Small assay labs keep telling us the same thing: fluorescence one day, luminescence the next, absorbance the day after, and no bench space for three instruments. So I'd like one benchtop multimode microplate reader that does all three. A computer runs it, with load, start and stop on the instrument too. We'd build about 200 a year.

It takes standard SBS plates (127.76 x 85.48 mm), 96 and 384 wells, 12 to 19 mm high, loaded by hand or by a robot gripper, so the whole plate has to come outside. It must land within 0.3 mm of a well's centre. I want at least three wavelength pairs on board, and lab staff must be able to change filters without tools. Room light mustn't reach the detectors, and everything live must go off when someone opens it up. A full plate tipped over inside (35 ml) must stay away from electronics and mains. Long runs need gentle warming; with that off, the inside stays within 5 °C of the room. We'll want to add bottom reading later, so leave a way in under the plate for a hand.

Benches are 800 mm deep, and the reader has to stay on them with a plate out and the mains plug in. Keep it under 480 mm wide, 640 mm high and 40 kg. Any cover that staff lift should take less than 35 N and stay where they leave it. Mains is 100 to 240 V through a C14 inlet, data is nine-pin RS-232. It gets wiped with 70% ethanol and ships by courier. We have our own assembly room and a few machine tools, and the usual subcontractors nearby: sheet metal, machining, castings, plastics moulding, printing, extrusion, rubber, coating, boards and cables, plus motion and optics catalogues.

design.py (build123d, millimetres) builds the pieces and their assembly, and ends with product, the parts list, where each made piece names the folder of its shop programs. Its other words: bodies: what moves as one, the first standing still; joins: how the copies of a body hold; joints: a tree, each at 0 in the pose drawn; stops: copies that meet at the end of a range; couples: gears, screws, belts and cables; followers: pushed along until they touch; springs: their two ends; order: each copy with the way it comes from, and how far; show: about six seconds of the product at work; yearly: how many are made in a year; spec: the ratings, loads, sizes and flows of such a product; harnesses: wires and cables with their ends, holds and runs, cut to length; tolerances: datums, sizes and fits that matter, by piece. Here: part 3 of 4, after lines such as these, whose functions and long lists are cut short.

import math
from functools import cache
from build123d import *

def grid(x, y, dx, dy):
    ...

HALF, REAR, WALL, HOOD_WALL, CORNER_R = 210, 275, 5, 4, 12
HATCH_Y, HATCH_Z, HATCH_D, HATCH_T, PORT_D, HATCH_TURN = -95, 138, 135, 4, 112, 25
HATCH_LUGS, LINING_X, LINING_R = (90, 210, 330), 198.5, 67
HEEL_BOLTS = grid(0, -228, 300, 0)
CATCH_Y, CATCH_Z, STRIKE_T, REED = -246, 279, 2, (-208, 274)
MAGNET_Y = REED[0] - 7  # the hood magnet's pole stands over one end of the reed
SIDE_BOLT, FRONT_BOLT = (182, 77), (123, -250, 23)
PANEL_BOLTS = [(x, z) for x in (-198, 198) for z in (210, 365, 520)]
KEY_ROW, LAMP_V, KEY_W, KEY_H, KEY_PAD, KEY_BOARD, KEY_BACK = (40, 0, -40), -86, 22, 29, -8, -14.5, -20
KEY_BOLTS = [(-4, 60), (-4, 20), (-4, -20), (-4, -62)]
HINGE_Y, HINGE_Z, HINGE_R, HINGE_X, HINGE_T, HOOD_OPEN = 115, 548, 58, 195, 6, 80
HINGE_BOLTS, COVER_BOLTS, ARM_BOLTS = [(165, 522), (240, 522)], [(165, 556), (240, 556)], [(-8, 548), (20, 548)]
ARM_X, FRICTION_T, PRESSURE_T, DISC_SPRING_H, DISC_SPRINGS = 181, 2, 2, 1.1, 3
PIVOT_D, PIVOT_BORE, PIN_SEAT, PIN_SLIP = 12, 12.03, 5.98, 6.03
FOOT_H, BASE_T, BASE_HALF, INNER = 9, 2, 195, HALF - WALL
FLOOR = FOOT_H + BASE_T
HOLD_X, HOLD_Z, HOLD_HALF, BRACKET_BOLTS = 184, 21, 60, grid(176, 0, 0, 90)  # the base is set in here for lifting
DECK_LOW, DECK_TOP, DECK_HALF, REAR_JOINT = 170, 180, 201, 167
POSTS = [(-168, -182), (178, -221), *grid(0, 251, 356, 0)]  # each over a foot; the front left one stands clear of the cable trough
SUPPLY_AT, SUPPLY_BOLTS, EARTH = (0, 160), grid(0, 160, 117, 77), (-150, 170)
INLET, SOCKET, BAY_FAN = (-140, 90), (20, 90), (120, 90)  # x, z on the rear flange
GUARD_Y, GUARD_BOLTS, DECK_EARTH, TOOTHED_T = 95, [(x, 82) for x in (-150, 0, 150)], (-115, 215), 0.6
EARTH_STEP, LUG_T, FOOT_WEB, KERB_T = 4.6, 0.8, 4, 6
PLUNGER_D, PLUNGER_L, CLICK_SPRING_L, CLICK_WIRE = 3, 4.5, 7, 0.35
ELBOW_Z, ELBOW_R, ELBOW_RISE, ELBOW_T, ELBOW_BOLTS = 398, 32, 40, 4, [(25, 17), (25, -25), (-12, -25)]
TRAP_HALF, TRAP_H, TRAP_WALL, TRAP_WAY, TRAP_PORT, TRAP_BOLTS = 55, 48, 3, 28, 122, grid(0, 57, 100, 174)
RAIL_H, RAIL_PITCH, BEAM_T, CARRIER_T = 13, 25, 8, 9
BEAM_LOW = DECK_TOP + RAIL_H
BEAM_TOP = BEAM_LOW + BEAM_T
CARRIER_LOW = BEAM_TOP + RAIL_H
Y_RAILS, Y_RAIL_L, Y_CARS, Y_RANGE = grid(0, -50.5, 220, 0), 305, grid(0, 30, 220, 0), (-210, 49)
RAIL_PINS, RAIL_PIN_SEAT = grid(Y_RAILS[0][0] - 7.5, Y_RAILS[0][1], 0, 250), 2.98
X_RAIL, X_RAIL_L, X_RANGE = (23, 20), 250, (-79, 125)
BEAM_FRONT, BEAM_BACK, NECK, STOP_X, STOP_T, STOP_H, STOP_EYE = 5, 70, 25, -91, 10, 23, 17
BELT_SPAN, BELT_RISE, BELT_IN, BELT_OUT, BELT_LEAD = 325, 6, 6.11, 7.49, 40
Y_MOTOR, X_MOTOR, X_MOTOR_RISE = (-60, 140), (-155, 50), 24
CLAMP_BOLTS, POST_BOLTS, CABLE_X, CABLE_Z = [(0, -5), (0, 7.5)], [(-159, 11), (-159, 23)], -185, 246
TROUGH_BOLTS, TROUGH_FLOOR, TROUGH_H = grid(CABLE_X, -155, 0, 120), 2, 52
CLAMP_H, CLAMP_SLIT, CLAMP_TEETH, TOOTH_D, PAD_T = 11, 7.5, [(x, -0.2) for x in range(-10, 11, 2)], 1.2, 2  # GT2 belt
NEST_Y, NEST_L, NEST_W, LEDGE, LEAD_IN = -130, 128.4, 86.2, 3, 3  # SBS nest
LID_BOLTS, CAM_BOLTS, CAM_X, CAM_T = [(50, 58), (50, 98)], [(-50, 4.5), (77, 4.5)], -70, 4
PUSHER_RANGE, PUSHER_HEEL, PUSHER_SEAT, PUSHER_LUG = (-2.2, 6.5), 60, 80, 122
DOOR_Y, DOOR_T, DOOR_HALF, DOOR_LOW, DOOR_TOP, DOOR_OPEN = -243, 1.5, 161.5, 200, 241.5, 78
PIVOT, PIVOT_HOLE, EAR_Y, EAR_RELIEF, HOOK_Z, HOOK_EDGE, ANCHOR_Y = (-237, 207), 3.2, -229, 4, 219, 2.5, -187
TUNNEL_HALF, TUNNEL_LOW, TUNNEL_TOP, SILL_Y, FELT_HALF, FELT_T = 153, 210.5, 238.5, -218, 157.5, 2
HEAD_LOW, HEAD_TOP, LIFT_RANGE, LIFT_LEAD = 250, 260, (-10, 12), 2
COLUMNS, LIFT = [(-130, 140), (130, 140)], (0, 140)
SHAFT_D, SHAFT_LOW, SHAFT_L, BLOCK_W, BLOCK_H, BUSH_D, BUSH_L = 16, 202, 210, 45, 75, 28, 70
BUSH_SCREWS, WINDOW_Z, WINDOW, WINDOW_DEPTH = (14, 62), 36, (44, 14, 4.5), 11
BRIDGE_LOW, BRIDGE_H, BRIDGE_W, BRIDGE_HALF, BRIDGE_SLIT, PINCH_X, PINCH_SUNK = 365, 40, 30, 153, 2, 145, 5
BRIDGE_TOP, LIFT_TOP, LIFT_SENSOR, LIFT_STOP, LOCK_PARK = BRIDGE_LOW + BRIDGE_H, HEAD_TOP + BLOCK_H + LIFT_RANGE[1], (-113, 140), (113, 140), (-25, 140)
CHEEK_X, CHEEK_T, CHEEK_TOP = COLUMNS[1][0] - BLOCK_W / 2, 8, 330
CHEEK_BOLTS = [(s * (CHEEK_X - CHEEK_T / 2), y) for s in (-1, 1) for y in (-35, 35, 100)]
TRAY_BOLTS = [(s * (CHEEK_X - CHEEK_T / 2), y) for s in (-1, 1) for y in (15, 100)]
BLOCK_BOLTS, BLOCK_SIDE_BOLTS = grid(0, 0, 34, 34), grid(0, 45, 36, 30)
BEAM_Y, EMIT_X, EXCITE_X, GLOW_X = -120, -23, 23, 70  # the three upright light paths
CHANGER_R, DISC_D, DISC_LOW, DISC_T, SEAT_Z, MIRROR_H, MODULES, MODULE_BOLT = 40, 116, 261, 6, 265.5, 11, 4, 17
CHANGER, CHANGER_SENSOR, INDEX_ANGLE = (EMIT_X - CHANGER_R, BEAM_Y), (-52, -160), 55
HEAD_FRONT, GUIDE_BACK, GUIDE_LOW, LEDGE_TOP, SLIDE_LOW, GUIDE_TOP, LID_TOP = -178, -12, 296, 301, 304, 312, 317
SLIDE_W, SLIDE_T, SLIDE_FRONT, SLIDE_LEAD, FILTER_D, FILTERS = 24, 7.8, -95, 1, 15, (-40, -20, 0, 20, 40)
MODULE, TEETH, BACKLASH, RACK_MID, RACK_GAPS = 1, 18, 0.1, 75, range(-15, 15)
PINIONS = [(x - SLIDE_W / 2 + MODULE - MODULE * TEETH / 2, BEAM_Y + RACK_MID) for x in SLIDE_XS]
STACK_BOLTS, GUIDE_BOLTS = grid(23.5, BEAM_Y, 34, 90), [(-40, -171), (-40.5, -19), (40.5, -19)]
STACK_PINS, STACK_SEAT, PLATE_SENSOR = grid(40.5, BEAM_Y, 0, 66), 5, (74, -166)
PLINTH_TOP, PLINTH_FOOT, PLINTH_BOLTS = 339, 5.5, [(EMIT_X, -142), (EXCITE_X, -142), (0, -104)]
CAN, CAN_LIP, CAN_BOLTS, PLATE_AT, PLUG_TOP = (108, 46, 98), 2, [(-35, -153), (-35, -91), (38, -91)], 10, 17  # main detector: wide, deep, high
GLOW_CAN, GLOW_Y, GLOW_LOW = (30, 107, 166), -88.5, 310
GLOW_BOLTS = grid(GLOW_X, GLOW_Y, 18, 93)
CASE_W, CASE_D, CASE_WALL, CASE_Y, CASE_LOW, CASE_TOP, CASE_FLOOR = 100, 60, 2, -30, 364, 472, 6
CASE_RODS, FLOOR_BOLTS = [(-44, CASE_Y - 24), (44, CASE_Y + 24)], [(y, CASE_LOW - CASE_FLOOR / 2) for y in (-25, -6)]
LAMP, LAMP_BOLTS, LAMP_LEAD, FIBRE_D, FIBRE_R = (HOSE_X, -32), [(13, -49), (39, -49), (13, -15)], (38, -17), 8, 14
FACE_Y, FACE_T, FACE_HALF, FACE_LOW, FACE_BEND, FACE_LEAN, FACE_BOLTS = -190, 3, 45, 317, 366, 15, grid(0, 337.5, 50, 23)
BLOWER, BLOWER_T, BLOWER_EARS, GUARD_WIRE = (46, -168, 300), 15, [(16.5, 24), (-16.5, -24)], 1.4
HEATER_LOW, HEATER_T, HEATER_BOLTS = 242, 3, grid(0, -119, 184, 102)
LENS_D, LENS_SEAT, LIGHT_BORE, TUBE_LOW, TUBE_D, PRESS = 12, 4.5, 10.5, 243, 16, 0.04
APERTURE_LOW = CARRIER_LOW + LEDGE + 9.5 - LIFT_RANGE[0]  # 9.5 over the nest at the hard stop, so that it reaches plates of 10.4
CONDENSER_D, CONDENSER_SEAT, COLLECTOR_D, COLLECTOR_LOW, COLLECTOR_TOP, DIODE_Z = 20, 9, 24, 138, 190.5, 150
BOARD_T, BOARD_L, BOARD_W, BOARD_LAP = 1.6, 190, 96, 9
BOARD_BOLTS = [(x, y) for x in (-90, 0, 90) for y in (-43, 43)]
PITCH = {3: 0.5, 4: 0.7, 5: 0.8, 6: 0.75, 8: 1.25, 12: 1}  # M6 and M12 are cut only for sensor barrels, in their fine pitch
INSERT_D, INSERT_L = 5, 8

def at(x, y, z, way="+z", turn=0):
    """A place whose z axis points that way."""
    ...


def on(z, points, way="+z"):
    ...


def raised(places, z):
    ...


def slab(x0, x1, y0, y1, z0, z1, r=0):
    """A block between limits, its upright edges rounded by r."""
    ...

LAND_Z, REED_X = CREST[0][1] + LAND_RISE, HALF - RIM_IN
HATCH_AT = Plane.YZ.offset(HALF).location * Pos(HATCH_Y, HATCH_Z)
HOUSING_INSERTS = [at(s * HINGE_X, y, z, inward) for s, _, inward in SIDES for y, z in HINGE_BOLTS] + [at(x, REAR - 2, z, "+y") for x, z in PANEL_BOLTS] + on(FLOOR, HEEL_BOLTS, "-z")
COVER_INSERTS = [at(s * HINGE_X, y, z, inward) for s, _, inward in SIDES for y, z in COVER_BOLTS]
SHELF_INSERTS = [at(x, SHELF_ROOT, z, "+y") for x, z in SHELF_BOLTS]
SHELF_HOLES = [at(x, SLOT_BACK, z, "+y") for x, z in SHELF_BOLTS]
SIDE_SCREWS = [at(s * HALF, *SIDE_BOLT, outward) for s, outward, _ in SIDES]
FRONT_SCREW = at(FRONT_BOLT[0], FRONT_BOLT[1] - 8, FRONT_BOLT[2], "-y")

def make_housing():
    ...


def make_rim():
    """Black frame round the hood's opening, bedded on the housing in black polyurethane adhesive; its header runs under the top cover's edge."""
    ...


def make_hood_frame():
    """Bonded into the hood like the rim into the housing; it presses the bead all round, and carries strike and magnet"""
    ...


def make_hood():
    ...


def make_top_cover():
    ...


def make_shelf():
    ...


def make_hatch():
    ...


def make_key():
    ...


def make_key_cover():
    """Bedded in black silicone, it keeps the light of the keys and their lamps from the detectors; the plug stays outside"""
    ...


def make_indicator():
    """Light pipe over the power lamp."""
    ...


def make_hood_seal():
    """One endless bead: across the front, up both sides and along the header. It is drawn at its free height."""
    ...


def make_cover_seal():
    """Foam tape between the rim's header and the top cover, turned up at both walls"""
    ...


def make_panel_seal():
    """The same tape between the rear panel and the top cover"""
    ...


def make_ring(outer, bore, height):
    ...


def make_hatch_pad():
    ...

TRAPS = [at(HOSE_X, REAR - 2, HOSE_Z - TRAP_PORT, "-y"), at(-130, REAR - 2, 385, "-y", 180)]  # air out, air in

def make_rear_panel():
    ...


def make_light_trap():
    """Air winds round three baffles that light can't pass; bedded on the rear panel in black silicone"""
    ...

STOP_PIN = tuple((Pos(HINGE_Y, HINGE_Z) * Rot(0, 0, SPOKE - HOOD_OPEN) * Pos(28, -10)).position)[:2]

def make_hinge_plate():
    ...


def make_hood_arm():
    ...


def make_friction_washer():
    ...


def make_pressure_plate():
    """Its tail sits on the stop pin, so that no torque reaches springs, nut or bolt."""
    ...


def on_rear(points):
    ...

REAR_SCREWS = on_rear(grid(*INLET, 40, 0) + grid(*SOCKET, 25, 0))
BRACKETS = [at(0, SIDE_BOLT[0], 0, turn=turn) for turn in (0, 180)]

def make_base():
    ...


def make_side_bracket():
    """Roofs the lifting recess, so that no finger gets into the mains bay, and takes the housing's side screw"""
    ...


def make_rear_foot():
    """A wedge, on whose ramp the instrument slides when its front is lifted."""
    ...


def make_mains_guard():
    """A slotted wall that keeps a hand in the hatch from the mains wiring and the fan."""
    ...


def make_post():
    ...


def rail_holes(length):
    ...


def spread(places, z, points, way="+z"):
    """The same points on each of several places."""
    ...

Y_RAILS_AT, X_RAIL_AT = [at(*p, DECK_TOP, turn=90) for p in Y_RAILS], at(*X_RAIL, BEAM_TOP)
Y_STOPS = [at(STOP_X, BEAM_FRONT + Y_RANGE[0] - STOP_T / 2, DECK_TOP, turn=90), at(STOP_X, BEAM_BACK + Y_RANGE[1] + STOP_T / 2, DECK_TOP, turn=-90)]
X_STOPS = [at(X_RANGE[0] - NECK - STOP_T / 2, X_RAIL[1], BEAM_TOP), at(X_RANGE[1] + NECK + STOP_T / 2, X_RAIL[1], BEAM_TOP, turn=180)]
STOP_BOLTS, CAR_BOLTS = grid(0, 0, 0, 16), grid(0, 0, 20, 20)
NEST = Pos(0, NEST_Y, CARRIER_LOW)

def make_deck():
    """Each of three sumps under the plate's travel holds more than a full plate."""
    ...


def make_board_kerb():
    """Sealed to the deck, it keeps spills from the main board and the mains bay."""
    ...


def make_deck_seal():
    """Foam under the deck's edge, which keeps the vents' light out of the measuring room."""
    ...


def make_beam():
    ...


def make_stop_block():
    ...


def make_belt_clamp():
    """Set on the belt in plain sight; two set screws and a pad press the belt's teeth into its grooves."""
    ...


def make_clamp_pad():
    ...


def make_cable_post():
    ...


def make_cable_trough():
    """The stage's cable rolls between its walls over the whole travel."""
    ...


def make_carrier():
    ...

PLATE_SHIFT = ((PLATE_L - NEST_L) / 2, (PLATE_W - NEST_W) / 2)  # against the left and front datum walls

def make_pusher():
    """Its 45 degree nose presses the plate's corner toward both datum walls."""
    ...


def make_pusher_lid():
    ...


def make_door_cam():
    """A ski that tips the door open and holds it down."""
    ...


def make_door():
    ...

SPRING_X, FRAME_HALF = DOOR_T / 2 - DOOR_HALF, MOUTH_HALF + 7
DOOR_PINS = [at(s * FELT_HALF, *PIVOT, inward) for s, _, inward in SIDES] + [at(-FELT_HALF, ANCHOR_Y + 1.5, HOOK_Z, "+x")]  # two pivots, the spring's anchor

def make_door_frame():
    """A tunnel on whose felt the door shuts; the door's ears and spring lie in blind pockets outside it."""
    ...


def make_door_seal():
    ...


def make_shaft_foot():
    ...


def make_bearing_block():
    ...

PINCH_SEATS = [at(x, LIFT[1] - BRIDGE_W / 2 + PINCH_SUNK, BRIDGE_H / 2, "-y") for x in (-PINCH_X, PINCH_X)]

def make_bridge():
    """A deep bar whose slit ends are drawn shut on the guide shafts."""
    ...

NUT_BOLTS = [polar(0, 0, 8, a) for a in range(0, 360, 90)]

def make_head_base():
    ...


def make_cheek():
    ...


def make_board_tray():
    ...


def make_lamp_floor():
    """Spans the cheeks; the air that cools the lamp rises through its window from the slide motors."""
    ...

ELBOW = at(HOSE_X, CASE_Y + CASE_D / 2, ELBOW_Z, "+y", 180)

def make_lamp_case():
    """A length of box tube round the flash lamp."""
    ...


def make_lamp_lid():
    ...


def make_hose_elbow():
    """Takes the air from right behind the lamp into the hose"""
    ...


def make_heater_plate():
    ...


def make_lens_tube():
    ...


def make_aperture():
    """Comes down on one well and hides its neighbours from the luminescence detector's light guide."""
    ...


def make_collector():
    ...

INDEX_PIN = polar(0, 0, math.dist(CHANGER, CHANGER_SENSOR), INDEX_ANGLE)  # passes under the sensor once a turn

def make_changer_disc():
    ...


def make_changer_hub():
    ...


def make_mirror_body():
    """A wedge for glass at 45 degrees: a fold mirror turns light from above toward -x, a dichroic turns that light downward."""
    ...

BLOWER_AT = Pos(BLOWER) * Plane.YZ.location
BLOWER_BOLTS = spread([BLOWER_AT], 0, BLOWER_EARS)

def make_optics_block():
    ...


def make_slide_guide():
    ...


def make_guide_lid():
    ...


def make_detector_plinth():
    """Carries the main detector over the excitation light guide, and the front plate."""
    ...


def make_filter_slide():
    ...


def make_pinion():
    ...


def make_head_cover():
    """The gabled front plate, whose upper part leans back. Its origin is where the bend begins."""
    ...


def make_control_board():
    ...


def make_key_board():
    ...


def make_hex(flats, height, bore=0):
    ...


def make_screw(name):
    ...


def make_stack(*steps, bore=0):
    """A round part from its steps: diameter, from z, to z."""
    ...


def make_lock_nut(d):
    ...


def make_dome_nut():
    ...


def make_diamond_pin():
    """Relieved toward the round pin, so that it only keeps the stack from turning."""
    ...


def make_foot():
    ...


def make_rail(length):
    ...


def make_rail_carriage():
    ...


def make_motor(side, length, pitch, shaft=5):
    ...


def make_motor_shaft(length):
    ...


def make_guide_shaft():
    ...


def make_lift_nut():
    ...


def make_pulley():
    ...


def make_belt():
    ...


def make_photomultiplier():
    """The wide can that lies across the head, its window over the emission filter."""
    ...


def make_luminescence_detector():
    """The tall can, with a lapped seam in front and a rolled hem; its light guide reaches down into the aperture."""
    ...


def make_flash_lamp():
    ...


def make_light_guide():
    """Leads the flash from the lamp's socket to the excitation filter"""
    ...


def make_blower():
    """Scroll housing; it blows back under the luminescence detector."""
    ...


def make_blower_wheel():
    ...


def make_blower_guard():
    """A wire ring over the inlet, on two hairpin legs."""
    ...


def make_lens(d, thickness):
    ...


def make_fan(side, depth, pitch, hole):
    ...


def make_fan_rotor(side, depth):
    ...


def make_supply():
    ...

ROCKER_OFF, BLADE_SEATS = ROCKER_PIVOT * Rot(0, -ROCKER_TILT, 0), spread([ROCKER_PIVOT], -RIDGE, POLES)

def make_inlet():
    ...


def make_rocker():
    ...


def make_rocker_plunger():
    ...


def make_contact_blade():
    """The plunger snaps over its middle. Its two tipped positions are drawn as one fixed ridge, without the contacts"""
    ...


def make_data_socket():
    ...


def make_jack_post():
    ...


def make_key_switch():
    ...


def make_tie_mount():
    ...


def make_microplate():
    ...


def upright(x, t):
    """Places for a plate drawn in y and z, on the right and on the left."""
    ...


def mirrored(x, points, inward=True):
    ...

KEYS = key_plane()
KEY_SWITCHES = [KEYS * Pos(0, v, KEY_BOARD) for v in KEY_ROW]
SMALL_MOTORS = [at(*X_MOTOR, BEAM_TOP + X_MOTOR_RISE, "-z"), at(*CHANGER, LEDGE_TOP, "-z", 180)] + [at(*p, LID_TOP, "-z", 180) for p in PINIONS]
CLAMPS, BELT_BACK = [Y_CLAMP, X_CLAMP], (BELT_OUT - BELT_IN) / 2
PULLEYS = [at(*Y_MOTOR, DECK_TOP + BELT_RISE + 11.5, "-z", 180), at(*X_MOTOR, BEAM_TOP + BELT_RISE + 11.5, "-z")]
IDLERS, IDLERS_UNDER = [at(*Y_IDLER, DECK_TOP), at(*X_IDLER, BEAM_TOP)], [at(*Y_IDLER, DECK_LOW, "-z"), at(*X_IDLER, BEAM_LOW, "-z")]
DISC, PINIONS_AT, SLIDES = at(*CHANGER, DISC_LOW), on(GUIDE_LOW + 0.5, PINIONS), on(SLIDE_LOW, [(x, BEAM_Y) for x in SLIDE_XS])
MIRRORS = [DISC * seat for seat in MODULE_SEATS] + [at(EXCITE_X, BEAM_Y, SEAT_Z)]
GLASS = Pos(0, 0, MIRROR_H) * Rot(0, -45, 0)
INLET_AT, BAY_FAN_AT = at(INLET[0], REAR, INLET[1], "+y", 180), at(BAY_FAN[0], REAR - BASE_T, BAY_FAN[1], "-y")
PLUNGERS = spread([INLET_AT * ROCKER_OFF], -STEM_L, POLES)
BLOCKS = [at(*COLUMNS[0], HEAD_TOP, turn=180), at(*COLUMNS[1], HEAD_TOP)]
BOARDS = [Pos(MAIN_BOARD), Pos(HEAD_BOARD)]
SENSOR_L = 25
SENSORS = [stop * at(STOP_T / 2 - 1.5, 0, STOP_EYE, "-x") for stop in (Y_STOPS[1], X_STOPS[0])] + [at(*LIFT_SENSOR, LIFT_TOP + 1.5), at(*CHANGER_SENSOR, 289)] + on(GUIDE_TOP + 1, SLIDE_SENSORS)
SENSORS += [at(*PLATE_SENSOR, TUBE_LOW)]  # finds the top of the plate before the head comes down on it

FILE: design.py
TIES = {  # mount, and what it is stuck on; the bundle lies along its x
    "mains": (at(-125, 215, FLOOR, turn=90), "Base-1"), "floor": (at(-100, 215, FLOOR, turn=90), "Base-1"), "supply": (at(-90, REAR - BASE_T, 100, "-y", 90), "Base-1"),
    **{f"bay{k}": (at(-30, y, DECK_LOW, "-z", 90), "Deck-1") for k, y in enumerate((-30, 55, 140), 1)},
    **{f"deck{k}": (at(x, y, DECK_TOP, turn=turn), "Deck-1") for k, (x, y, turn) in enumerate(((CABLE_X, -60, 90), (CABLE_X, 25, 90), (CABLE_X, 110, 90), (-110, 190, 0), (140, 190, 0)), 1)},
    "bus": (at(77, LIFT[1], BRIDGE_TOP, turn=90), "Bridge-1"), "lift": (at(-70, LIFT[1], BRIDGE_TOP), "Bridge-1"),
    "changer": (at(CHANGER[0] - 3, CHANGER[1], LEDGE_TOP + 34, turn=90), "Small motor-2"), "fan": (at(98, -125, HEAD_TOP, turn=90), "Head base-1"), "heater": (at(CHEEK_X, -25, 280, "+x", 90), "Cheek-1"),
    "side": (at(PINIONS[0][0] - 17.5, PINIONS[0][1], 335, "-x", 90), "Small motor-3"),
    "top": (at(-8, CASE_Y - 15, CASE_TOP + CASE_WALL, turn=90), "Lamp lid-1"), "cheek": (at(CHEEK_X - CHEEK_T, -25, 320, "-x", 90), "Cheek-1"),
    "wall1": (at(INNER, 190, 420, "-x"), "Housing-1"), "wall2": (at(INNER, 190, 300, "-x"), "Housing-1"),
    **{f"reed{k}": (at(INNER, y, z, "-x", 90), "Housing-1") for k, (y, z) in enumerate(((-120, 272), (0, 300), (120, 350)), 1)},
}


EARTH_STACK = [at(*EARTH, FLOOR + k * EARTH_STEP) for k in range(3)]  # stud, incoming earth and bonds each have a toothed washer and a nut
SPRINGS_X = ARM_X - FRICTION_T - PRESSURE_T
PLACES = {
    "Foot": on(0, POSTS[:2]), "Foot sleeve": on(FOOT_H - FOOT_WEB, POSTS[:2]), "Rear foot": on(0, POSTS[2:]), "Post": on(FLOOR, POSTS), "Jack post": raised(REAR_SCREWS[2:], 1),
    "Rocker plunger": PLUNGERS, "Rocker spring": raised(PLUNGERS, PLUNGER_L), "Contact blade": [INLET_AT * seat for seat in BLADE_SEATS],
    "Earth nut": raised(EARTH_STACK, TOOTHED_T) + on(FLOOR + BASE_T, GUARD_BOLTS), "Rail pin": on(DECK_TOP - 8, RAIL_PINS), "Stack pin": on(HEAD_TOP - STACK_SEAT, STACK_PINS[:1]),
    "Toothed washer": EARTH_STACK + [at(*DECK_EARTH, DECK_LOW, "-z")] + on(FOOT_H, GUARD_BOLTS, "-z"),
    "Side nut": raised(SIDE_SCREWS, -WALL - BASE_T), "Side bracket": BRACKETS, "Bracket spacer": spread(BRACKETS, FLOOR, BRACKET_BOLTS), "Bracket nut": spread(BRACKETS, HOLD_Z + BASE_T, BRACKET_BOLTS),
    "Detector spacer": on(HEAD_TOP, GLOW_BOLTS), "Case rod": on(CASE_TOP + 6, CASE_RODS), "Dome nut": on(CASE_TOP + CASE_WALL, CASE_RODS),

    "Socket nut": spread(REAR_SCREWS, -BASE_T, [(0, 0)], "-z"), "Fan nut": spread([BAY_FAN_AT, TRAPS[0]], 25, grid(0, 0, 50, 50)),
    "Y rail": Y_RAILS_AT, "Y carriage": [at(*p, DECK_TOP, turn=90) for p in Y_CARS], "Stop block": Y_STOPS + X_STOPS, "Home sensor": SENSORS,
    "Sensor nut": [sensor * Pos(0, 0, z) for sensor, z in zip(SENSORS, (8.5, 8.5, BRIDGE_LOW - LIFT_TOP - 4.7, 3.8, 4, 4, HEAD_TOP - TUBE_LOW))],
    "Small motor": SMALL_MOTORS, "Small motor shaft": SMALL_MOTORS, "Motor spacer": on(BEAM_TOP, grid(*X_MOTOR, 26, 26)), "Pulley": PULLEYS,
    "Idler": raised(IDLERS, 2), "Idler race": raised(IDLERS, 2), "Idler spacer": IDLERS, "Idler washer": IDLERS_UNDER, "Idler nut": raised(IDLERS_UNDER, 0.8),
    "Belt": [at(*Y_MOTOR, DECK_TOP + BELT_RISE, turn=-90), at(*X_MOTOR, BEAM_TOP + BELT_RISE)], "Belt clamp": CLAMPS, "Clamp pad": [p * at(0, BELT_BACK, -7, "+y") for p in CLAMPS],
    "Set screw": [p * at(0, 7, z, "+y") for p, z in zip(PULLEYS + [DISC] + PINIONS_AT, (5, 5, 25, 4, 4))] + [p * at(x, BELT_BACK + PAD_T + 5, -7, "+y") for p in CLAMPS for x in (-7, 7)]
    + [p * at(0, -BUSH_D / 2 - 5, z, "-y") for p in BLOCKS for z in BUSH_SCREWS],
    "Door pin": raised(DOOR_PINS, -12), "Light trap": TRAPS, "Hatch pad": [HATCH_AT * Rot(0, 0, a + 60) * Pos(PORT_D / 2 + 6, 0, -0.5) for a in HATCH_LUGS],
    "Shaft foot": on(DECK_TOP, COLUMNS), "Guide shaft": on(SHAFT_LOW, COLUMNS), "Ball bush": on(HEAD_TOP, COLUMNS),
    "Bearing block": BLOCKS, "Cheek": upright(CHEEK_X - CHEEK_T, CHEEK_T),
    "Heater spacer": on(HEATER_LOW + HEATER_T, HEATER_BOLTS), "Board spacer": spread(BOARDS[1:], -6, BOARD_BOLTS), "Board nut": spread(BOARDS[1:], -8, BOARD_BOLTS, "-z"),
    "Lens": [at(EMIT_X, BEAM_Y, TUBE_LOW + 1.5)] + raised(SLIDES, -LENS_SEAT), "Mirror body": MIRRORS, "Dichroic mirror": [p * GLASS for p in MIRRORS[:MODULES]],
    "Thumb screw": spread(MIRRORS[:MODULES], 4, [(0, MODULE_BOLT)]), "Filter slide": SLIDES, "Filter": spread(SLIDES, 3, [(0, y) for y in FILTERS]), "Pinion": PINIONS_AT,
    "Filter ring": spread(SLIDES, 6.55, [(0, y) for y in FILTERS]), "Insert": HOUSING_INSERTS + COVER_INSERTS + SHELF_INSERTS,
    "Hinge plate": upright(HINGE_X - HINGE_T, HINGE_T), "Hood arm": upright(ARM_X, HINGE_T), "Hood stop pin": mirrored(HINGE_X, [STOP_PIN]),
    "Friction washer": mirrored(HINGE_X - HINGE_T, [(HINGE_Y, HINGE_Z)]) + mirrored(ARM_X, [(HINGE_Y, HINGE_Z)]),
    "Pivot ring": mirrored(HINGE_X - HINGE_T, [(HINGE_Y, HINGE_Z)]), "Pressure plate": upright(SPRINGS_X, PRESSURE_T),
    "Disc spring": [p for k in range(DISC_SPRINGS) for p in mirrored(SPRINGS_X - k * DISC_SPRING_H, [(HINGE_Y, HINGE_Z)])],
    "Hinge nut": mirrored(SPRINGS_X - DISC_SPRINGS * DISC_SPRING_H, [(HINGE_Y, HINGE_Z)]), "Arm washer": mirrored(ARM_X - 8, ARM_BOLTS),
    "Key": [KEYS * Pos(0, v) for v in KEY_ROW], "Key switch": KEY_SWITCHES, "Key switch plunger": KEY_SWITCHES, "Tie mount": [place for place, _ in TIES.values()],
}
SCREWS = {
    "Foot screw": ("ISO7380 M5x16", on(FOOT_H - FOOT_WEB, POSTS, "-z")),
    "Bracket screw": ("ISO7380 M4x20", spread(BRACKETS, FOOT_H, BRACKET_BOLTS, "-z")),
    "Supply screw": ("ISO7380 M3x5", on(FOOT_H, SUPPLY_BOLTS, "-z")),
    "Earth stud": ("ISO7380 M4x16", on(FOOT_H, [EARTH], "-z")),
    "Socket screw": ("ISO7380 M3x10", raised(REAR_SCREWS[:2], 3)),
    "Bay fan screw": ("ISO7380 M4x35", on_rear(grid(*BAY_FAN, 50, 50))),
    "Guard screw": ("ISO7380 M4x10", on(FOOT_H - TOOTHED_T, GUARD_BOLTS, "-z")),
    "Deck earth screw": ("ISO7380 M4x10", on(DECK_LOW - TOOTHED_T - 0.8, [DECK_EARTH], "-z")),
    "Deck screw": ("ISO4762 M5x20", on(DECK_TOP, POSTS)),
    "Deck motor screw": ("ISO4762 M3x14", on(DECK_TOP, grid(*Y_MOTOR, 31, 31) + grid(*LIFT, 31, 31))),
    "Y rail screw": ("ISO4762 M3x10", spread(Y_RAILS_AT, 3.5, rail_holes(Y_RAIL_L))),
    "X rail screw": ("ISO4762 M3x10", spread([X_RAIL_AT], 3.5, rail_holes(X_RAIL_L))),
    "Stop screw": ("ISO4762 M3x30", spread(Y_STOPS + X_STOPS, STOP_H, STOP_BOLTS)),
    "Idler screw": ("ISO7380 M3x25", raised(IDLERS, 10)),
    "Beam screw": ("ISO4762 M3x6", spread(on(BEAM_TOP - 5, Y_CARS), 0, CAR_BOLTS)),
    "X motor screw": ("ISO4762 M3x35", on(BEAM_LOW, grid(*X_MOTOR, 26, 26), "-z")),
    "Clamp screw": ("ISO4762 M3x10", spread(CLAMPS, 3, CLAMP_BOLTS)),
    "Cable post screw": ("ISO4762 M3x10", on(BEAM_TOP + 4, POST_BOLTS)),
    "Carrier screw": ("ISO4762 M3x12", spread([at(0, X_RAIL[1], CARRIER_LOW)], CARRIER_T, CAR_BOLTS)),
    "Trough screw": ("ISO10642 M3x8", on(DECK_TOP + TROUGH_FLOOR, TROUGH_BOLTS)),
    "Pusher lid screw": ("ISO7380 M3x10", spread([NEST], CARRIER_T + 1, LID_BOLTS)),
    "Cam screw": ("ISO7380 M3x10", [NEST * at(CAM_X - CAM_T, y, z, "-x") for y, z in CAM_BOLTS]),
    "Shaft screw": ("ISO4762 M6x45", on(DECK_LOW, COLUMNS, "-z")),
    "Bridge screw": ("ISO4762 M5x20", [at(0, 0, BRIDGE_LOW) * seat for seat in PINCH_SEATS]),
    "Block screw": ("ISO4762 M4x20", spread(on(HEAD_LOW, COLUMNS), 0, BLOCK_BOLTS, "-z")),
    "Cheek screw": ("ISO4762 M4x20", on(HEAD_LOW, CHEEK_BOLTS, "-z")),
    "Cheek side screw": ("ISO4762 M4x16", mirrored(CHEEK_X - CHEEK_T, [(LIFT[1] + y, HEAD_TOP + z) for y, z in BLOCK_SIDE_BOLTS])),
    "Nut screw": ("ISO4762 M3x10", spread([at(*LIFT, HEAD_LOW)], -3.5, NUT_BOLTS, "-z")),
    "Heater screw": ("ISO10642 M3x16", on(HEATER_LOW, HEATER_BOLTS, "-z")),
    "Fold mirror screw": ("ISO4762 M3x8", spread(MIRRORS[MODULES:], 4, [(0, MODULE_BOLT)])),
    "Changer motor screw": ("ISO4762 M3x8", on(GUIDE_LOW, grid(*CHANGER, 26, 26), "-z")),
    "Slide motor screw": ("ISO10642 M3x8", spread(on(GUIDE_TOP, PINIONS), 0, grid(0, 0, 26, 26), "-z")),
    "Guide screw": ("ISO4762 M4x16", on(LID_TOP, GUIDE_BOLTS)),
    "Stack screw": ("ISO4762 M4x65", on(LID_TOP, STACK_BOLTS)),
    "Plinth screw": ("ISO4762 M3x10", on(LID_TOP + PLINTH_FOOT, PLINTH_BOLTS)),
    "Unit screw": ("ISO4762 M3x8", on(PLINTH_TOP + CAN_LIP, CAN_BOLTS)),
    "Detector screw": ("ISO4762 M4x65", on(HEAD_LOW, GLOW_BOLTS, "-z")),
    "Lamp screw": ("ISO4762 M3x12", on(CASE_LOW - CASE_FLOOR, LAMP_BOLTS, "-z")),
    "Lamp floor screw": ("ISO4762 M3x16", mirrored(CHEEK_X, FLOOR_BOLTS, False)),
    "Head cover screw": ("ISO7380 M4x10", [at(x, FACE_Y - FACE_T, z, "-y") for x, z in FACE_BOLTS]),
    "Head fan screw": ("ISO7380 M3x25", raised(BLOWER_BOLTS, BLOWER_T + GUARD_WIRE)),
    "Tray screw": ("ISO4762 M3x8", on(CHEEK_TOP + 2, TRAY_BOLTS)),
    "Elbow screw": ("TAPPING 2.9x9.5", spread([ELBOW], ELBOW_T, ELBOW_BOLTS)),
    "Main board screw": ("ISO4762 M3x16", spread(BOARDS[:1], BOARD_T, BOARD_BOLTS)),
    "Head board screw": ("ISO4762 M3x14", spread(BOARDS[1:], BOARD_T, BOARD_BOLTS)),
    "Shelf screw": ("ISO7380 M4x20", raised(SHELF_HOLES[:5], 3)),
    "Low shelf screw": ("ISO7380 M4x12", raised(SHELF_HOLES[5:], -WALL)),
    "Heel screw": ("ISO7380 M4x8", on(FOOT_H, HEEL_BOLTS, "-z")),
    "Side screw": ("ISO7380 M4x10", SIDE_SCREWS),
    "Front screw": ("ISO4762 M3x12", [FRONT_SCREW]),
    "Hinge bolt": ("ISO7380 M8x35", mirrored(HINGE_X, [(HINGE_Y, HINGE_Z)], False)),
    "Hinge plate screw": ("ISO4762 M4x12", mirrored(HINGE_X - HINGE_T, HINGE_BOLTS)),
    "Top cover screw": ("ISO4762 M4x12", mirrored(HINGE_X - HINGE_T, COVER_BOLTS)),
    "Arm screw": ("ISO4762 M5x16", mirrored(ARM_X - 9, ARM_BOLTS)),
    "Key board screw": ("TAPPING 2.9x13", spread([KEYS], KEY_BACK, KEY_BOLTS, "-z")),
    "Vent fan screw": ("ISO7380 M4x35", spread(TRAPS[:1], -2, grid(0, 0, 50, 50), "-z")),
    "Trap screw": ("TAPPING 2.9x9.5", spread(TRAPS, -2, TRAP_BOLTS, "-z")),
    "Panel screw": ("ISO7380 M4x8", on_rear(PANEL_BOLTS)),
}


def placed(name, piece):
    return [place * piece for place in PLACES[name]]


def screws(name):
    size, places = SCREWS[name]
    return [place * make_screw(size) for place in places]


if __name__ == "__main__":
    assembly = Compound(children=[
        Location() * make_base(),  # Base-1
        *placed("Foot", make_foot()),  # Foot
        *placed("Foot sleeve", make_ring(8, 5.3, FOOT_WEB)),  # Foot sleeve
        *placed("Rear foot", make_rear_foot()),  # Rear foot
        *placed("Post", make_post()),  # Post
        at(*SUPPLY_AT, FLOOR) * make_supply(),  # Power supply-1
        INLET_AT * make_inlet(),  # Mains inlet-1
        INLET_AT * ROCKER_OFF * make_rocker(),  # Mains rocker-1
        *placed("Rocker spring", make_ring(PLUNGER_D, PLUNGER_D - 2 * CLICK_WIRE, CLICK_SPRING_L)),  # Rocker spring
        *placed("Rocker plunger", make_rocker_plunger()),  # Rocker plunger
        *placed("Contact blade", make_contact_blade()),  # Contact blade
        on_rear([SOCKET])[0] * make_data_socket(),  # Data socket-1
        *placed("Jack post", make_jack_post()),  # Jack post
        *placed("Earth nut", make_hex(7, 3.2, 4)),  # Earth nut
        *placed("Toothed washer", make_ring(8, 4.3, TOOTHED_T)),  # Toothed washer
        *placed("Socket nut", make_lock_nut(3)),  # Socket nut
        *placed("Fan nut", make_lock_nut(4)),  # Fan nut
        *placed("Side nut", make_stack((7.9, -2, 0), (5.4, 0, 1.9), bore=4)),  # Side nut
        *placed("Side bracket", make_side_bracket()),  # Side bracket
        *placed("Bracket spacer", make_ring(10, 4.3, HOLD_Z - FLOOR)),  # Bracket spacer
        *placed("Bracket nut", make_lock_nut(4)),  # Bracket nut
        at(FRONT_BOLT[0], FRONT_BOLT[1] + BASE_T, FRONT_BOLT[2], "-y") * make_stack((6.3, -1.5, 0), (4.2, 0, 1.9), bore=3),  # Front nut-1
        Location() * make_mains_guard(),  # Mains guard-1
        BAY_FAN_AT * make_fan(60, 25, 50, 4.3),  # Bay fan-1
        BAY_FAN_AT * make_fan_rotor(60, 25),  # Bay fan rotor-1
        Location() * make_deck(),  # Deck-1
        at(0, 0, DECK_LOW - 6) * make_deck_seal(),  # Deck seal-1
        *placed("Rail pin", make_stack((3, 0, 10))),  # Rail pin
        BOARDS[0] * Pos(0, 0, -KERB_T) * make_board_kerb(),  # Board kerb-1
        BOARDS[0] * make_control_board(),  # Main board-1
        at(EMIT_X, BEAM_Y, COLLECTOR_LOW) * make_collector(),  # Collector-1
        at(EMIT_X, BEAM_Y, COLLECTOR_TOP - CONDENSER_SEAT) * make_lens(CONDENSER_D, 8),  # Condenser-1
        at(EMIT_X, BEAM_Y, DIODE_Z) * make_stack((12, -SENSOR_L, 0)),
        at(EMIT_X, BEAM_Y, COLLECTOR_LOW, "-z") * make_hex(17, 4, 12),
        at(*Y_MOTOR, DECK_LOW) * make_motor(42.3, 40, 31),  # Y motor-1
        at(*Y_MOTOR, DECK_LOW) * make_motor_shaft(24),  # Y motor shaft-1
        at(*LIFT, DECK_LOW) * make_motor(42.3, 40, 31, 8),  # Lift motor-1
        at(*LIFT, DECK_LOW) * make_stack((8, -19.95, 150)),  # Lead screw-1
        at(*LIFT, HEAD_LOW) * make_lift_nut(),  # Lift nut-1
        *placed("Small motor", make_motor(35, 34, 26)),  # Small motor
        *placed("Small motor shaft", make_motor_shaft(22)),  # Small motor shaft
        *placed("Motor spacer", make_ring(6, 3.2, X_MOTOR_RISE)),  # Motor spacer
        *placed("Y rail", make_rail(Y_RAIL_L)),  # Y rail
        *placed("Y carriage", make_rail_carriage()),  # Y carriage
        X_RAIL_AT * make_rail(X_RAIL_L),  # X rail-1
        at(0, X_RAIL[1], BEAM_TOP) * make_rail_carriage(),  # X carriage-1
        *placed("Stop block", make_stop_block()),  # Stop block
        *placed("Home sensor", make_stack((6, 0, SENSOR_L))),  # Home sensor
        *placed("Sensor nut", make_hex(10, 3.2, 6)),  # Sensor nut
        *placed("Pulley", make_pulley()),  # Pulley
        *placed("Set screw", make_stack((3, -5, 0)) - Pos(0, 0, -2) * make_hex(1.5, 2)),  # Set screw
        *placed("Idler", make_stack((18, 0.2, 0.8), (2 * BELT_IN, 0.8, 7.2), (18, 7.2, 7.8), bore=7.1)),  # Idler
        *placed("Idler race", make_ring(7, 3.05, 8)),  # Idler race
        *placed("Idler spacer", make_ring(10, 3.2, 2)),  # Idler spacer
        *placed("Idler washer", make_ring(9, 3.2, 0.8)),  # Idler washer
        *placed("Idler nut", make_lock_nut(3)),  # Idler nut
        *placed("Belt", make_belt()),  # Belt
        *placed("Belt clamp", make_belt_clamp()),  # Belt clamp
        *placed("Clamp pad", make_clamp_pad()),  # Clamp pad
        Location() * make_beam(),  # Beam-1
        Location() * make_cable_post(),  # Cable post-1
        at(0, 0, DECK_TOP) * make_cable_trough(),  # Cable trough-1
        NEST * make_carrier(),  # Carrier-1
        NEST * make_pusher(),  # Pusher-1
        NEST * at(58.5, PUSHER_HEEL, 6, "+y") * make_ring(5, 4, PUSHER_SEAT - PUSHER_HEEL),  # Pusher spring-1
        NEST * at(0, 0, CARRIER_T) * make_pusher_lid(),  # Pusher lid-1
        NEST * Plane.YZ.offset(CAM_X - CAM_T).location * make_door_cam(),  # Door cam-1
        NEST * at(*PLATE_SHIFT, LEDGE) * make_microplate(),  # Microplate-1
        *placed("Shaft foot", make_shaft_foot()),  # Shaft foot
        *placed("Guide shaft", make_guide_shaft()),  # Guide shaft
        at(0, 0, BRIDGE_LOW) * make_bridge(),  # Bridge-1
        at(*LIFT_STOP, LIFT_TOP) * make_stack((6, 0, 30)),  # Lift stop pin-1
        at(*LOCK_PARK, BRIDGE_TOP) * make_screw("ISO4762 M4x50"),  # Shipping screw-1
        at(0, 0, HEAD_LOW) * make_head_base(),  # Head base-1
        *placed("Bearing block", make_bearing_block()),  # Bearing block
        *placed("Ball bush", make_ring(BUSH_D, SHAFT_D + 0.04, BUSH_L)),  # Ball bush
        *placed("Cheek", make_cheek()),  # Cheek
        at(0, 0, CHEEK_TOP) * make_board_tray(),  # Board tray-1
        Location() * make_lamp_floor(),  # Lamp floor-1
        Location() * make_lamp_case(),  # Lamp case-1
        at(0, 0, CASE_TOP) * make_lamp_lid(),  # Lamp lid-1
        *placed("Case rod", make_stack((4, -120, 0))),  # Case rod
        *placed("Dome nut", make_dome_nut()),  # Dome nut
        ELBOW * make_hose_elbow(),  # Hose elbow-1
        *placed("Board spacer", make_ring(6, 3.2, 6)),  # Board spacer
        *placed("Board nut", make_lock_nut(3)),  # Board nut
        BOARDS[1] * make_control_board(),  # Head board-1
        at(0, 0, HEATER_LOW) * make_heater_plate(),  # Heater plate-1
        at(0, -91, HEATER_LOW + HEATER_T) * slab(-100, 100, -15, 15, 0, 1.5, 2),  # Heater mat-1
        *placed("Heater spacer", make_ring(7, 3.2, HEAD_LOW - HEATER_LOW - HEATER_T)),  # Heater spacer
        at(EMIT_X, BEAM_Y, TUBE_LOW) * make_lens_tube(),  # Lens tube-1
        at(GLOW_X, BEAM_Y, APERTURE_LOW) * make_aperture(),  # Aperture-1
        *placed("Stack pin", make_stack((6, 0, 60))),  # Stack pin
        at(*STACK_PINS[1], HEAD_TOP - STACK_SEAT) * make_diamond_pin(),  # Diamond pin-1
        *placed("Lens", make_lens(LENS_D, 3.75)),  # Lens
        DISC * make_changer_disc(),  # Changer disc-1
        DISC * make_changer_hub(),  # Changer hub-1
        DISC * Pos(*INDEX_PIN) * make_stack((6, 0, 26)),  # Index pin-1
        *placed("Mirror body", make_mirror_body()),  # Mirror body
        *placed("Dichroic mirror", slab(-11, 11, -8, 8, 0, 1)),  # Dichroic mirror
        MIRRORS[-1] * GLASS * slab(-11, 11, -8, 8, 0, 1),  # Fold mirror-1
        *placed("Thumb screw", make_stack((3, -8, 0), (6, 0, 5), (12, 5, 7.5))),  # Thumb screw
        Location() * make_optics_block(),  # Optics block-1
        Location() * make_slide_guide(),  # Slide guide-1
        at(0, 0, GUIDE_TOP) * make_guide_lid(),  # Guide lid-1
        *placed("Filter slide", make_filter_slide()),  # Filter slide
        *placed("Filter", make_stack((FILTER_D, 0, 3))),  # Filter
        *placed("Filter ring", Torus(7, 0.75)),  # Filter ring
        *placed("Pinion", make_pinion()),  # Pinion
        Location() * make_detector_plinth(),  # Detector plinth-1
        Location() * make_light_guide(),  # Light guide-1
        at(0, 0, CASE_LOW) * make_flash_lamp(),  # Flash lamp-1
        at(0, 0, PLINTH_TOP) * make_photomultiplier(),
        at(0, 0, GLOW_LOW) * make_luminescence_detector(),  # Luminescence detector-1
        *placed("Detector spacer", make_ring(8, 4.3, GLOW_LOW - HEAD_TOP)),  # Detector spacer
        at(0, FACE_Y - FACE_T, FACE_BEND, "+y", 180) * make_head_cover(),  # Head cover-1
        BLOWER_AT * make_blower(),  # Head fan-1
        BLOWER_AT * make_blower_wheel(),  # Head fan rotor-1
        BLOWER_AT * Pos(0, 0, BLOWER_T) * make_blower_guard(),  # Fan guard-1
        Location() * make_housing(),  # Housing-1
        *placed("Insert", make_stack((INSERT_D, -INSERT_L, 0), bore=4)),  # Insert
        Location() * make_rim(),  # Rim-1
        Location() * make_hood_seal(),  # Hood seal-1
        Location() * make_cover_seal(),  # Cover seal-1
        at(REED_X, *REED, "-x", 90) * slab(-11.5, 11.5, -7, 7, 0, 6, 1),  # Hood switch-1
        at(0, CATCH_Y, CATCH_Z - 3) * make_stack((10, 0, 3)),  # Catch magnet-1
        at(0, CATCH_Y, CATCH_Z) * make_stack((16, 0, STRIKE_T)),  # Catch strike-1
        Location() * make_shelf(),  # Shelf-1
        Location() * make_door_frame(),  # Door frame-1
        Plane.XZ.offset(-DOOR_Y - DOOR_T - FELT_T).location * make_door_seal(),  # Door seal-1
        Location() * make_door(),  # Door-1
        *placed("Door pin", make_stack((3, 0, 12))),  # Door pin
        at(SPRING_X, EAR_Y, HOOK_Z, "+y") * make_ring(5, 3.8, ANCHOR_Y - EAR_Y),  # Door spring-1
        HATCH_AT * make_hatch(),  # Hatch-1

        *placed("Hatch pad", make_hatch_pad()),  # Hatch pad
        Location() * make_top_cover(),  # Top cover-1
        Plane.XZ.offset(-REAR).location * make_rear_panel(),  # Rear panel-1
        Location() * make_panel_seal(),  # Panel seal-1
        *placed("Light trap", make_light_trap()),  # Light trap
        TRAPS[0] * make_fan(60, 25, 50, 4.3),  # Vent fan-1
        TRAPS[0] * make_fan_rotor(60, 25),  # Vent fan rotor-1
        *placed("Hinge plate", make_hinge_plate()),  # Hinge plate
        *placed("Hood stop pin", make_stack((6, 0, 20))),  # Hood stop pin
        *placed("Hood arm", make_hood_arm()),  # Hood arm
        *placed("Friction washer", make_friction_washer()),  # Friction washer
        *placed("Pivot ring", make_ring(PIVOT_D, 8.02, 10.5)),  # Pivot ring
        *placed("Pressure plate", make_pressure_plate()),  # Pressure plate
        *placed("Disc spring", make_ring(23, 8.2, DISC_SPRING_H)),  # Disc spring
        *placed("Hinge nut", make_lock_nut(8)),  # Hinge nut
        *placed("Arm washer", make_ring(10, 5.3, 1)),  # Arm washer
        Location() * make_hood(),  # Hood-1
        Location() * make_hood_frame(),  # Hood frame-1
        at(REED_X - 4, MAGNET_Y, LAND_Z, "-z") * make_stack((6, 0, 1.5)),  # Hood magnet-1
        *placed("Key", make_key()),  # Key
        KEYS * Pos(0, LAMP_V) * make_indicator(),  # Indicator-1
        KEYS * Pos(0, 0, KEY_BOARD - BOARD_T) * make_key_board(),  # Key board-1
        KEYS * make_key_cover(),  # Key cover-1
        *placed("Key switch", make_key_switch()),  # Key switch
        *placed("Key switch plunger", make_stack((3.5, 1.9, 5))),  # Key switch plunger
        *placed("Tie mount", make_tie_mount()),  # Tie mount
        *screws("Foot screw"),  # Foot screw
        *screws("Bracket screw"),  # Bracket screw
        *screws("Supply screw"),  # Supply screw
        *screws("Earth stud"),  # Earth stud
        *screws("Socket screw"),  # Socket screw
        *screws("Bay fan screw"),  # Bay fan screw
        *screws("Guard screw"),  # Guard screw
        *screws("Deck earth screw"),  # Deck earth screw
        *screws("Deck screw"),  # Deck screw
        *screws("Deck motor screw"),  # Deck motor screw
        *screws("Y rail screw"),  # Y rail screw
        *screws("X rail screw"),  # X rail screw
        *screws("Stop screw"),  # Stop screw
        *screws("Idler screw"),  # Idler screw
        *screws("Beam screw"),  # Beam screw
        *screws("X motor screw"),  # X motor screw
        *screws("Clamp screw"),  # Clamp screw
        *screws("Cable post screw"),  # Cable post screw
        *screws("Carrier screw"),  # Carrier screw
        *screws("Pusher lid screw"),  # Pusher lid screw
        *screws("Cam screw"),  # Cam screw
        *screws("Shaft screw"),  # Shaft screw
        *screws("Bridge screw"),  # Bridge screw
        *screws("Block screw"),  # Block screw
        *screws("Cheek screw"),  # Cheek screw
        *screws("Cheek side screw"),  # Cheek side screw
        *screws("Nut screw"),  # Nut screw
        *screws("Heater screw"),  # Heater screw
        *screws("Fold mirror screw"),  # Fold mirror screw
        *screws("Changer motor screw"),  # Changer motor screw
        *screws("Slide motor screw"),  # Slide motor screw
        *screws("Guide screw"),  # Guide screw
        *screws("Stack screw"),  # Stack screw
        *screws("Unit screw"),  # Unit screw
        *screws("Head cover screw"),  # Head cover screw
        *screws("Head fan screw"),  # Head fan screw
        *screws("Tray screw"),  # Tray screw
        *screws("Plinth screw"),  # Plinth screw
        *screws("Detector screw"),  # Detector screw
        *screws("Lamp screw"),  # Lamp screw
        *screws("Lamp floor screw"),  # Lamp floor screw
        *screws("Elbow screw"),  # Elbow screw
        *screws("Trough screw"),  # Trough screw
        *screws("Main board screw"),  # Main board screw
        *screws("Head board screw"),  # Head board screw
        *screws("Shelf screw"),  # Shelf screw
        *screws("Low shelf screw"),  # Low shelf screw
        *screws("Heel screw"),  # Heel screw
        *screws("Side screw"),  # Side screw
        *screws("Front screw"),  # Front screw
        *screws("Hinge bolt"),  # Hinge bolt
        *screws("Hinge plate screw"),  # Hinge plate screw
        *screws("Top cover screw"),  # Top cover screw
        *screws("Arm screw"),  # Arm screw
        *screws("Key board screw"),  # Key board screw
        *screws("Vent fan screw"),  # Vent fan screw
        *screws("Trap screw"),  # Trap screw
        *screws("Panel screw"),  # Panel screw
    ])


# ---- Product

def each(name, *numbers):
    """Names of copies: those numbered, or all."""
    count = len(SCREWS[name][1]) if name in SCREWS else len(PLACES.get(name, [0]))
    return [f"{name}-{k}" for k in numbers or range(1, count + 1)]


def every(*names):
    return [copy for name in names for copy in each(name)]


def put(copies, way="+z", travel=60):
    way = Plane(at(0, 0, 0, way) if isinstance(way, str) else way).z_dir
    return {"put": [copies] if isinstance(copies, str) else copies, "from": [round(v, 4) for v in way], "travel": travel}


def drive(name, *numbers):
    """Screws go in along their own axis; on stage and head with threadlocker, as do the set screws."""
    size, places = SCREWS[name]
    return put(each(name, *numbers), places[numbers[0] - 1 if numbers else 0], float(size.split("x")[1]) + 3)


def group(name, first, *steps):
    return {"group": name, "steps": [{"put": [first] if isinstance(first, str) else first}, *steps]}


def made(material, finish, *names, **more):
    return {name: {"folder": name.lower().replace(" ", "_"), "material": material, "finish": finish, **more} for name in names}


def bought(what, material, finish, grams, **more):
    return {"bought": what, "material": material, "finish": finish, "grams": grams, **more}


def threads(d, z0, z1, points=((0, 0),), male=False, pitch=0):
    return [{"male": male, "d": d, "pitch": pitch or PITCH[d], "from": [x, y, z0], "to": [x, y, z1]} for x, y in points]


def joint(name, kind, base, place, **more):
    """A body of the same name moves along or about the place's z axis."""
    return {"name": name, "type": kind, "on": base, "moves": name, "at": list(place.position), "axis": [round(v, 6) for v in Plane(place).z_dir], **more}


def mounts(*names):
    """Tie mounts are stuck on from the side that they face."""
    return put([f"Tie mount-{list(TIES).index(name) + 1}" for name in names], TIES[names[0]][0], 10)


def small_motor(k):
    return [f"Small motor-{k}", f"Small motor shaft-{k}"]


def idler_steps(k):
    return [put(f"Idler spacer-{k}"), put([f"Idler-{k}", f"Idler race-{k}"]), drive("Idler screw", k),
            {"put": [f"Belt-{k}"], "in_place": "wound"},  # endless: looped over both wheels and drawn tight by the idler
            put(f"Idler washer-{k}", "-z", 8), put(f"Idler nut-{k}", "-z", 8)]


def rail_steps(name, numbers, covered, movers, shift):
    """What runs on the rail is slid aside for the screws under it."""
    return [drive(name, *[k for k in numbers if k not in covered]), {**drive(name, *covered), "aside": dict.fromkeys(movers, shift)}]


def from_behind(name):
    """Screws that are brought in through the open back."""
    return [{"put": each(name, k, k + 1), "path": [[x, 0, 0], [0, 0, -50], [0, 350, 0]]} for k, x in ((1, -35), (3, 35))]


def hinge_steps(k, way):
    stack = [f"Hood stop pin-{k}", f"Pivot ring-{k}", f"Friction washer-{k}", f"Hood arm-{k}", f"Friction washer-{k + 2}", f"Pressure plate-{k}", *each("Disc spring")[k - 1::2], f"Hinge nut-{k}"]
    return [group(f"hinge {k}", f"Hinge plate-{k}", drive("Hinge bolt", k), *[put(copy, way, 40) for copy in stack]),
            {"put": [f"@hinge {k}"], "path": [[20 if way == "+x" else -20, 0, 0], [0, 0, -40], [0, 350, 0]]}, drive("Hinge plate screw", 2 * k - 1, 2 * k)]


RESIN, ALLOY, SHEET, WHITE, BLACK = "cast polyurethane", "aluminium 6061-T6", "aluminium 5052-H32", "#e9ebee paint", "black anodised aluminium"
NEMA17, NEMA14 = "hybrid stepper motor, size 17, flatted shaft, 1.7 A, 0.42 N m", "hybrid stepper motor, size 14, flatted shaft, 0.8 A, 0.18 N m"
SCREW_MOTOR = "hybrid stepper motor, size 17, with Tr8 x 2 lead screw, 1.7 A"
MAINS = "IEC appliance inlet with switch and fuse, C14, 10 A, screwed, prewired, rocker on two coil springs of 0.6 N/mm, free length 10"
RAIL, IDLER, TACT = "profile rail and carriage miniature 12, long, {} long, 3.72 kN", "GT2 idler pulley with ball bearings, 6 mm belt, bore 3", "tact switch 6 x 6 x 5, surface mount, 3.5 N"
FOOT, RADIAL = "tapered instrument foot 30 x 9, with bonded steel sleeve for M5", "brushless radial blower fan 50 x 15, 24 V 1 W"
RACK_RATIO = math.pi * MODULE * TEETH / 360
OPEN, OUT = {"hood": HOOD_OPEN}, {"y drive": Y_RANGE[0] * 360 / BELT_LEAD}

PIECES = {
    **made(RESIN, WHITE, "Hood", "Top cover", inside="black paint"),
    **made(RESIN, WHITE, "Housing", "Shelf", "Hatch"),  # housing and rear panel are also black inside
    **made(RESIN, "black paint", "Rim", "Hood frame", "Door frame", "Light trap"),
    **made(RESIN, "black plastic", "Rear foot"),
    **made("steel DC01", "#3a3a3c paint", "Base"),
    **made("steel DC01", "zinc steel", "Side bracket"),
    **made(SHEET, WHITE, "Rear panel"),
    **made(SHEET, "#37323f anodised aluminium", "Door", "Head cover"),
    **made(SHEET, "aluminium", "Board tray", "Heater plate", "Mains guard", "Lamp lid"),
    **made("aluminium 6063-T6", "aluminium", "Lamp case"),
    **made("aluminium tooling plate", "black paint", "Deck"),
    **made(ALLOY, BLACK, "Board kerb", "Belt clamp", "Beam", "Carrier", "Stop block", "Collector"),
    **made(ALLOY, BLACK, "Head base", "Lens tube", "Aperture", "Changer disc", "Changer hub", "Mirror body", "Optics block", "Slide guide", "Guide lid", "Detector plinth"),
    **made(ALLOY, "aluminium", "Post", "Shaft foot", "Bearing block", "Bridge", "Cheek", "Hinge plate", "Hood arm", "Lamp floor"),
    **made("acetal (POM)", "dark grey plastic", "Filter slide", "Pusher", "Door cam", "Friction washer"),
    **made("stainless steel 304", "stainless steel", "Pusher lid", "Clamp pad", "Pressure plate"),
    **made("brass C360", "brass", "Pinion"),
    **made("stainless steel 304", "stainless steel", "Door spring", "Pusher spring"),  # coils drawn as tubes, without the door spring's hooks
    **made("PA12", "black plastic", "Cable post", "Cable trough", "Key cover", "Hose elbow"),
    **made(RESIN, "#86b47c plastic", "Key", "Indicator"),
    **made("foam", "black foam", "Deck seal", "Hatch pad"),
    **made("felt", "black felt", "Door seal"),
    **made("FR4", "black", "Main board"), **made("FR4", "green", "Head board", "Key board"),
    **{name: {"bought": size} for name, (size, _) in SCREWS.items()},
    "Side screw": {"bought": SCREWS["Side screw"][0], "finish": "stainless steel"},
    "Set screw": {"bought": "ISO4026 M3x5"}, "Earth nut": {"bought": "ISO4032 M4"}, "Fan nut": {"bought": "ISO10511 M4"}, "Arm washer": {"bought": "ISO7089 M5"},
    **{f"{name} nut": {"bought": "ISO10511 M3"} for name in ("Idler", "Board", "Socket")}, "Index pin": {"bought": "ISO2338 6x26"},
    "Side nut": bought("self-clinching nut M4 for 2 mm sheet", "zinc steel", "zinc steel", 0.7, threads=threads(4, -2, 1.9)),
    "Front nut": bought("self-clinching nut M3 for 2 mm sheet", "zinc steel", "zinc steel", 0.4, threads=threads(3, -1.5, 1.9)),
    "Toothed washer": bought("serrated lock washer DIN 6798 A M4", "spring steel", "zinc steel", 0.15),  # its teeth, which cut through the coat, are left off
    "Hinge nut": {"bought": "ISO7040 M8"}, "Door pin": {"bought": "ISO2338 3x12"}, "Hood stop pin": {"bought": "ISO2338 6x20"}, "Insert": {"bought": "INSERT M4x8"},
    "Hood magnet": {"bought": "MAGNET 6x1.5"}, "Filter ring": {"bought": "ORING 12.5x1.5"},
    "Rail pin": {"bought": "ISO2338 3x10"}, "Stack pin": {"bought": "ISO2338 6x60"}, "Lift stop pin": {"bought": "ISO2338 6x30"},
    "Bracket nut": {"bought": "ISO10511 M4"}, "Case rod": {"bought": "ROD M4x120"}, "Dome nut": {"bought": "DIN1587 M4"},
    "Hood seal": bought("soft semi-open EPDM foam D-profile 7 x 7, 3 kPa, self-adhesive, ends butted", "foam", "black rubber", 10),
    **dict.fromkeys(("Cover seal", "Panel seal"), bought("EPDM foam tape 9 x 1.5, self-adhesive", "foam", "black foam", 0.8)),
    "Diamond pin": bought("hardened diamond locating pin 6 x 60, press-fit shank", "bearing steel", "ground steel", 8.5),
    "Bracket spacer": bought("aluminium spacer M4 x 10", "aluminium", "aluminium", 1.7),
    "Detector spacer": bought("aluminium spacer M4 x 50", "aluminium", BLACK, 4.8),
    "Catch magnet": {"bought": "MAGNET 10x3"}, "Catch strike": bought("steel strike disc for magnets, 16 x 2", "zinc steel", "zinc steel", 3),
    "Jack post": bought("D-sub jack post, 4-40 UNC inside, stud M3 x 8", "brass", "nickel", 1, threads=threads(3, 0, -8, male=True)),
    "Pivot ring": bought("hardened bearing inner ring IR 8 x 12 x 10.5", "bearing steel", "ground steel", 5), "Idler washer": bought("large washer ISO 7093 M3", "zinc steel", "zinc steel", 0.35),
    "Disc spring": bought("disc spring 23 x 8.2 x 0.9, 900 N as fitted", "spring steel", "blackened steel", 2.6),  # three in series, drawn flat at their fitted height
    "Thumb screw": bought("knurled thumb screw M3 x 8, with collar, head 12 x 7.5", "stainless steel 303", "stainless steel", 3.7, threads=threads(3, 0, -8, male=True)),
    "Shipping screw": bought("socket cap screw M4 x 50, class 12.9, threaded to the head", "alloy steel", "blackened steel", 5, threads=threads(4, 0, -50, male=True)),  # parked in the bridge
    "Foot": bought(FOOT, "rubber", "black rubber", 7), "Foot sleeve": bought(FOOT, "zinc steel", "zinc steel", 0.9),
    "Motor spacer": bought("aluminium spacer M3 x 24", "aluminium", "aluminium", 1.3),
    "Idler spacer": bought("aluminium spacer M3 x 2", "aluminium", "aluminium", 0.2),
    "Board spacer": bought("nylon spacer sleeve M3 x 6", "PA6", "white plastic", 0.15),
    "Heater spacer": bought("nylon spacer sleeve M3 x 5", "PA6", "white plastic", 0.15),
    "Power supply": bought("enclosed power supply 24 V 150 W, 6.5 A, 159 x 97 x 30", "aluminium", "aluminium", 480, threads=threads(3, 0, 3, grid(0, 0, 117, 77))),
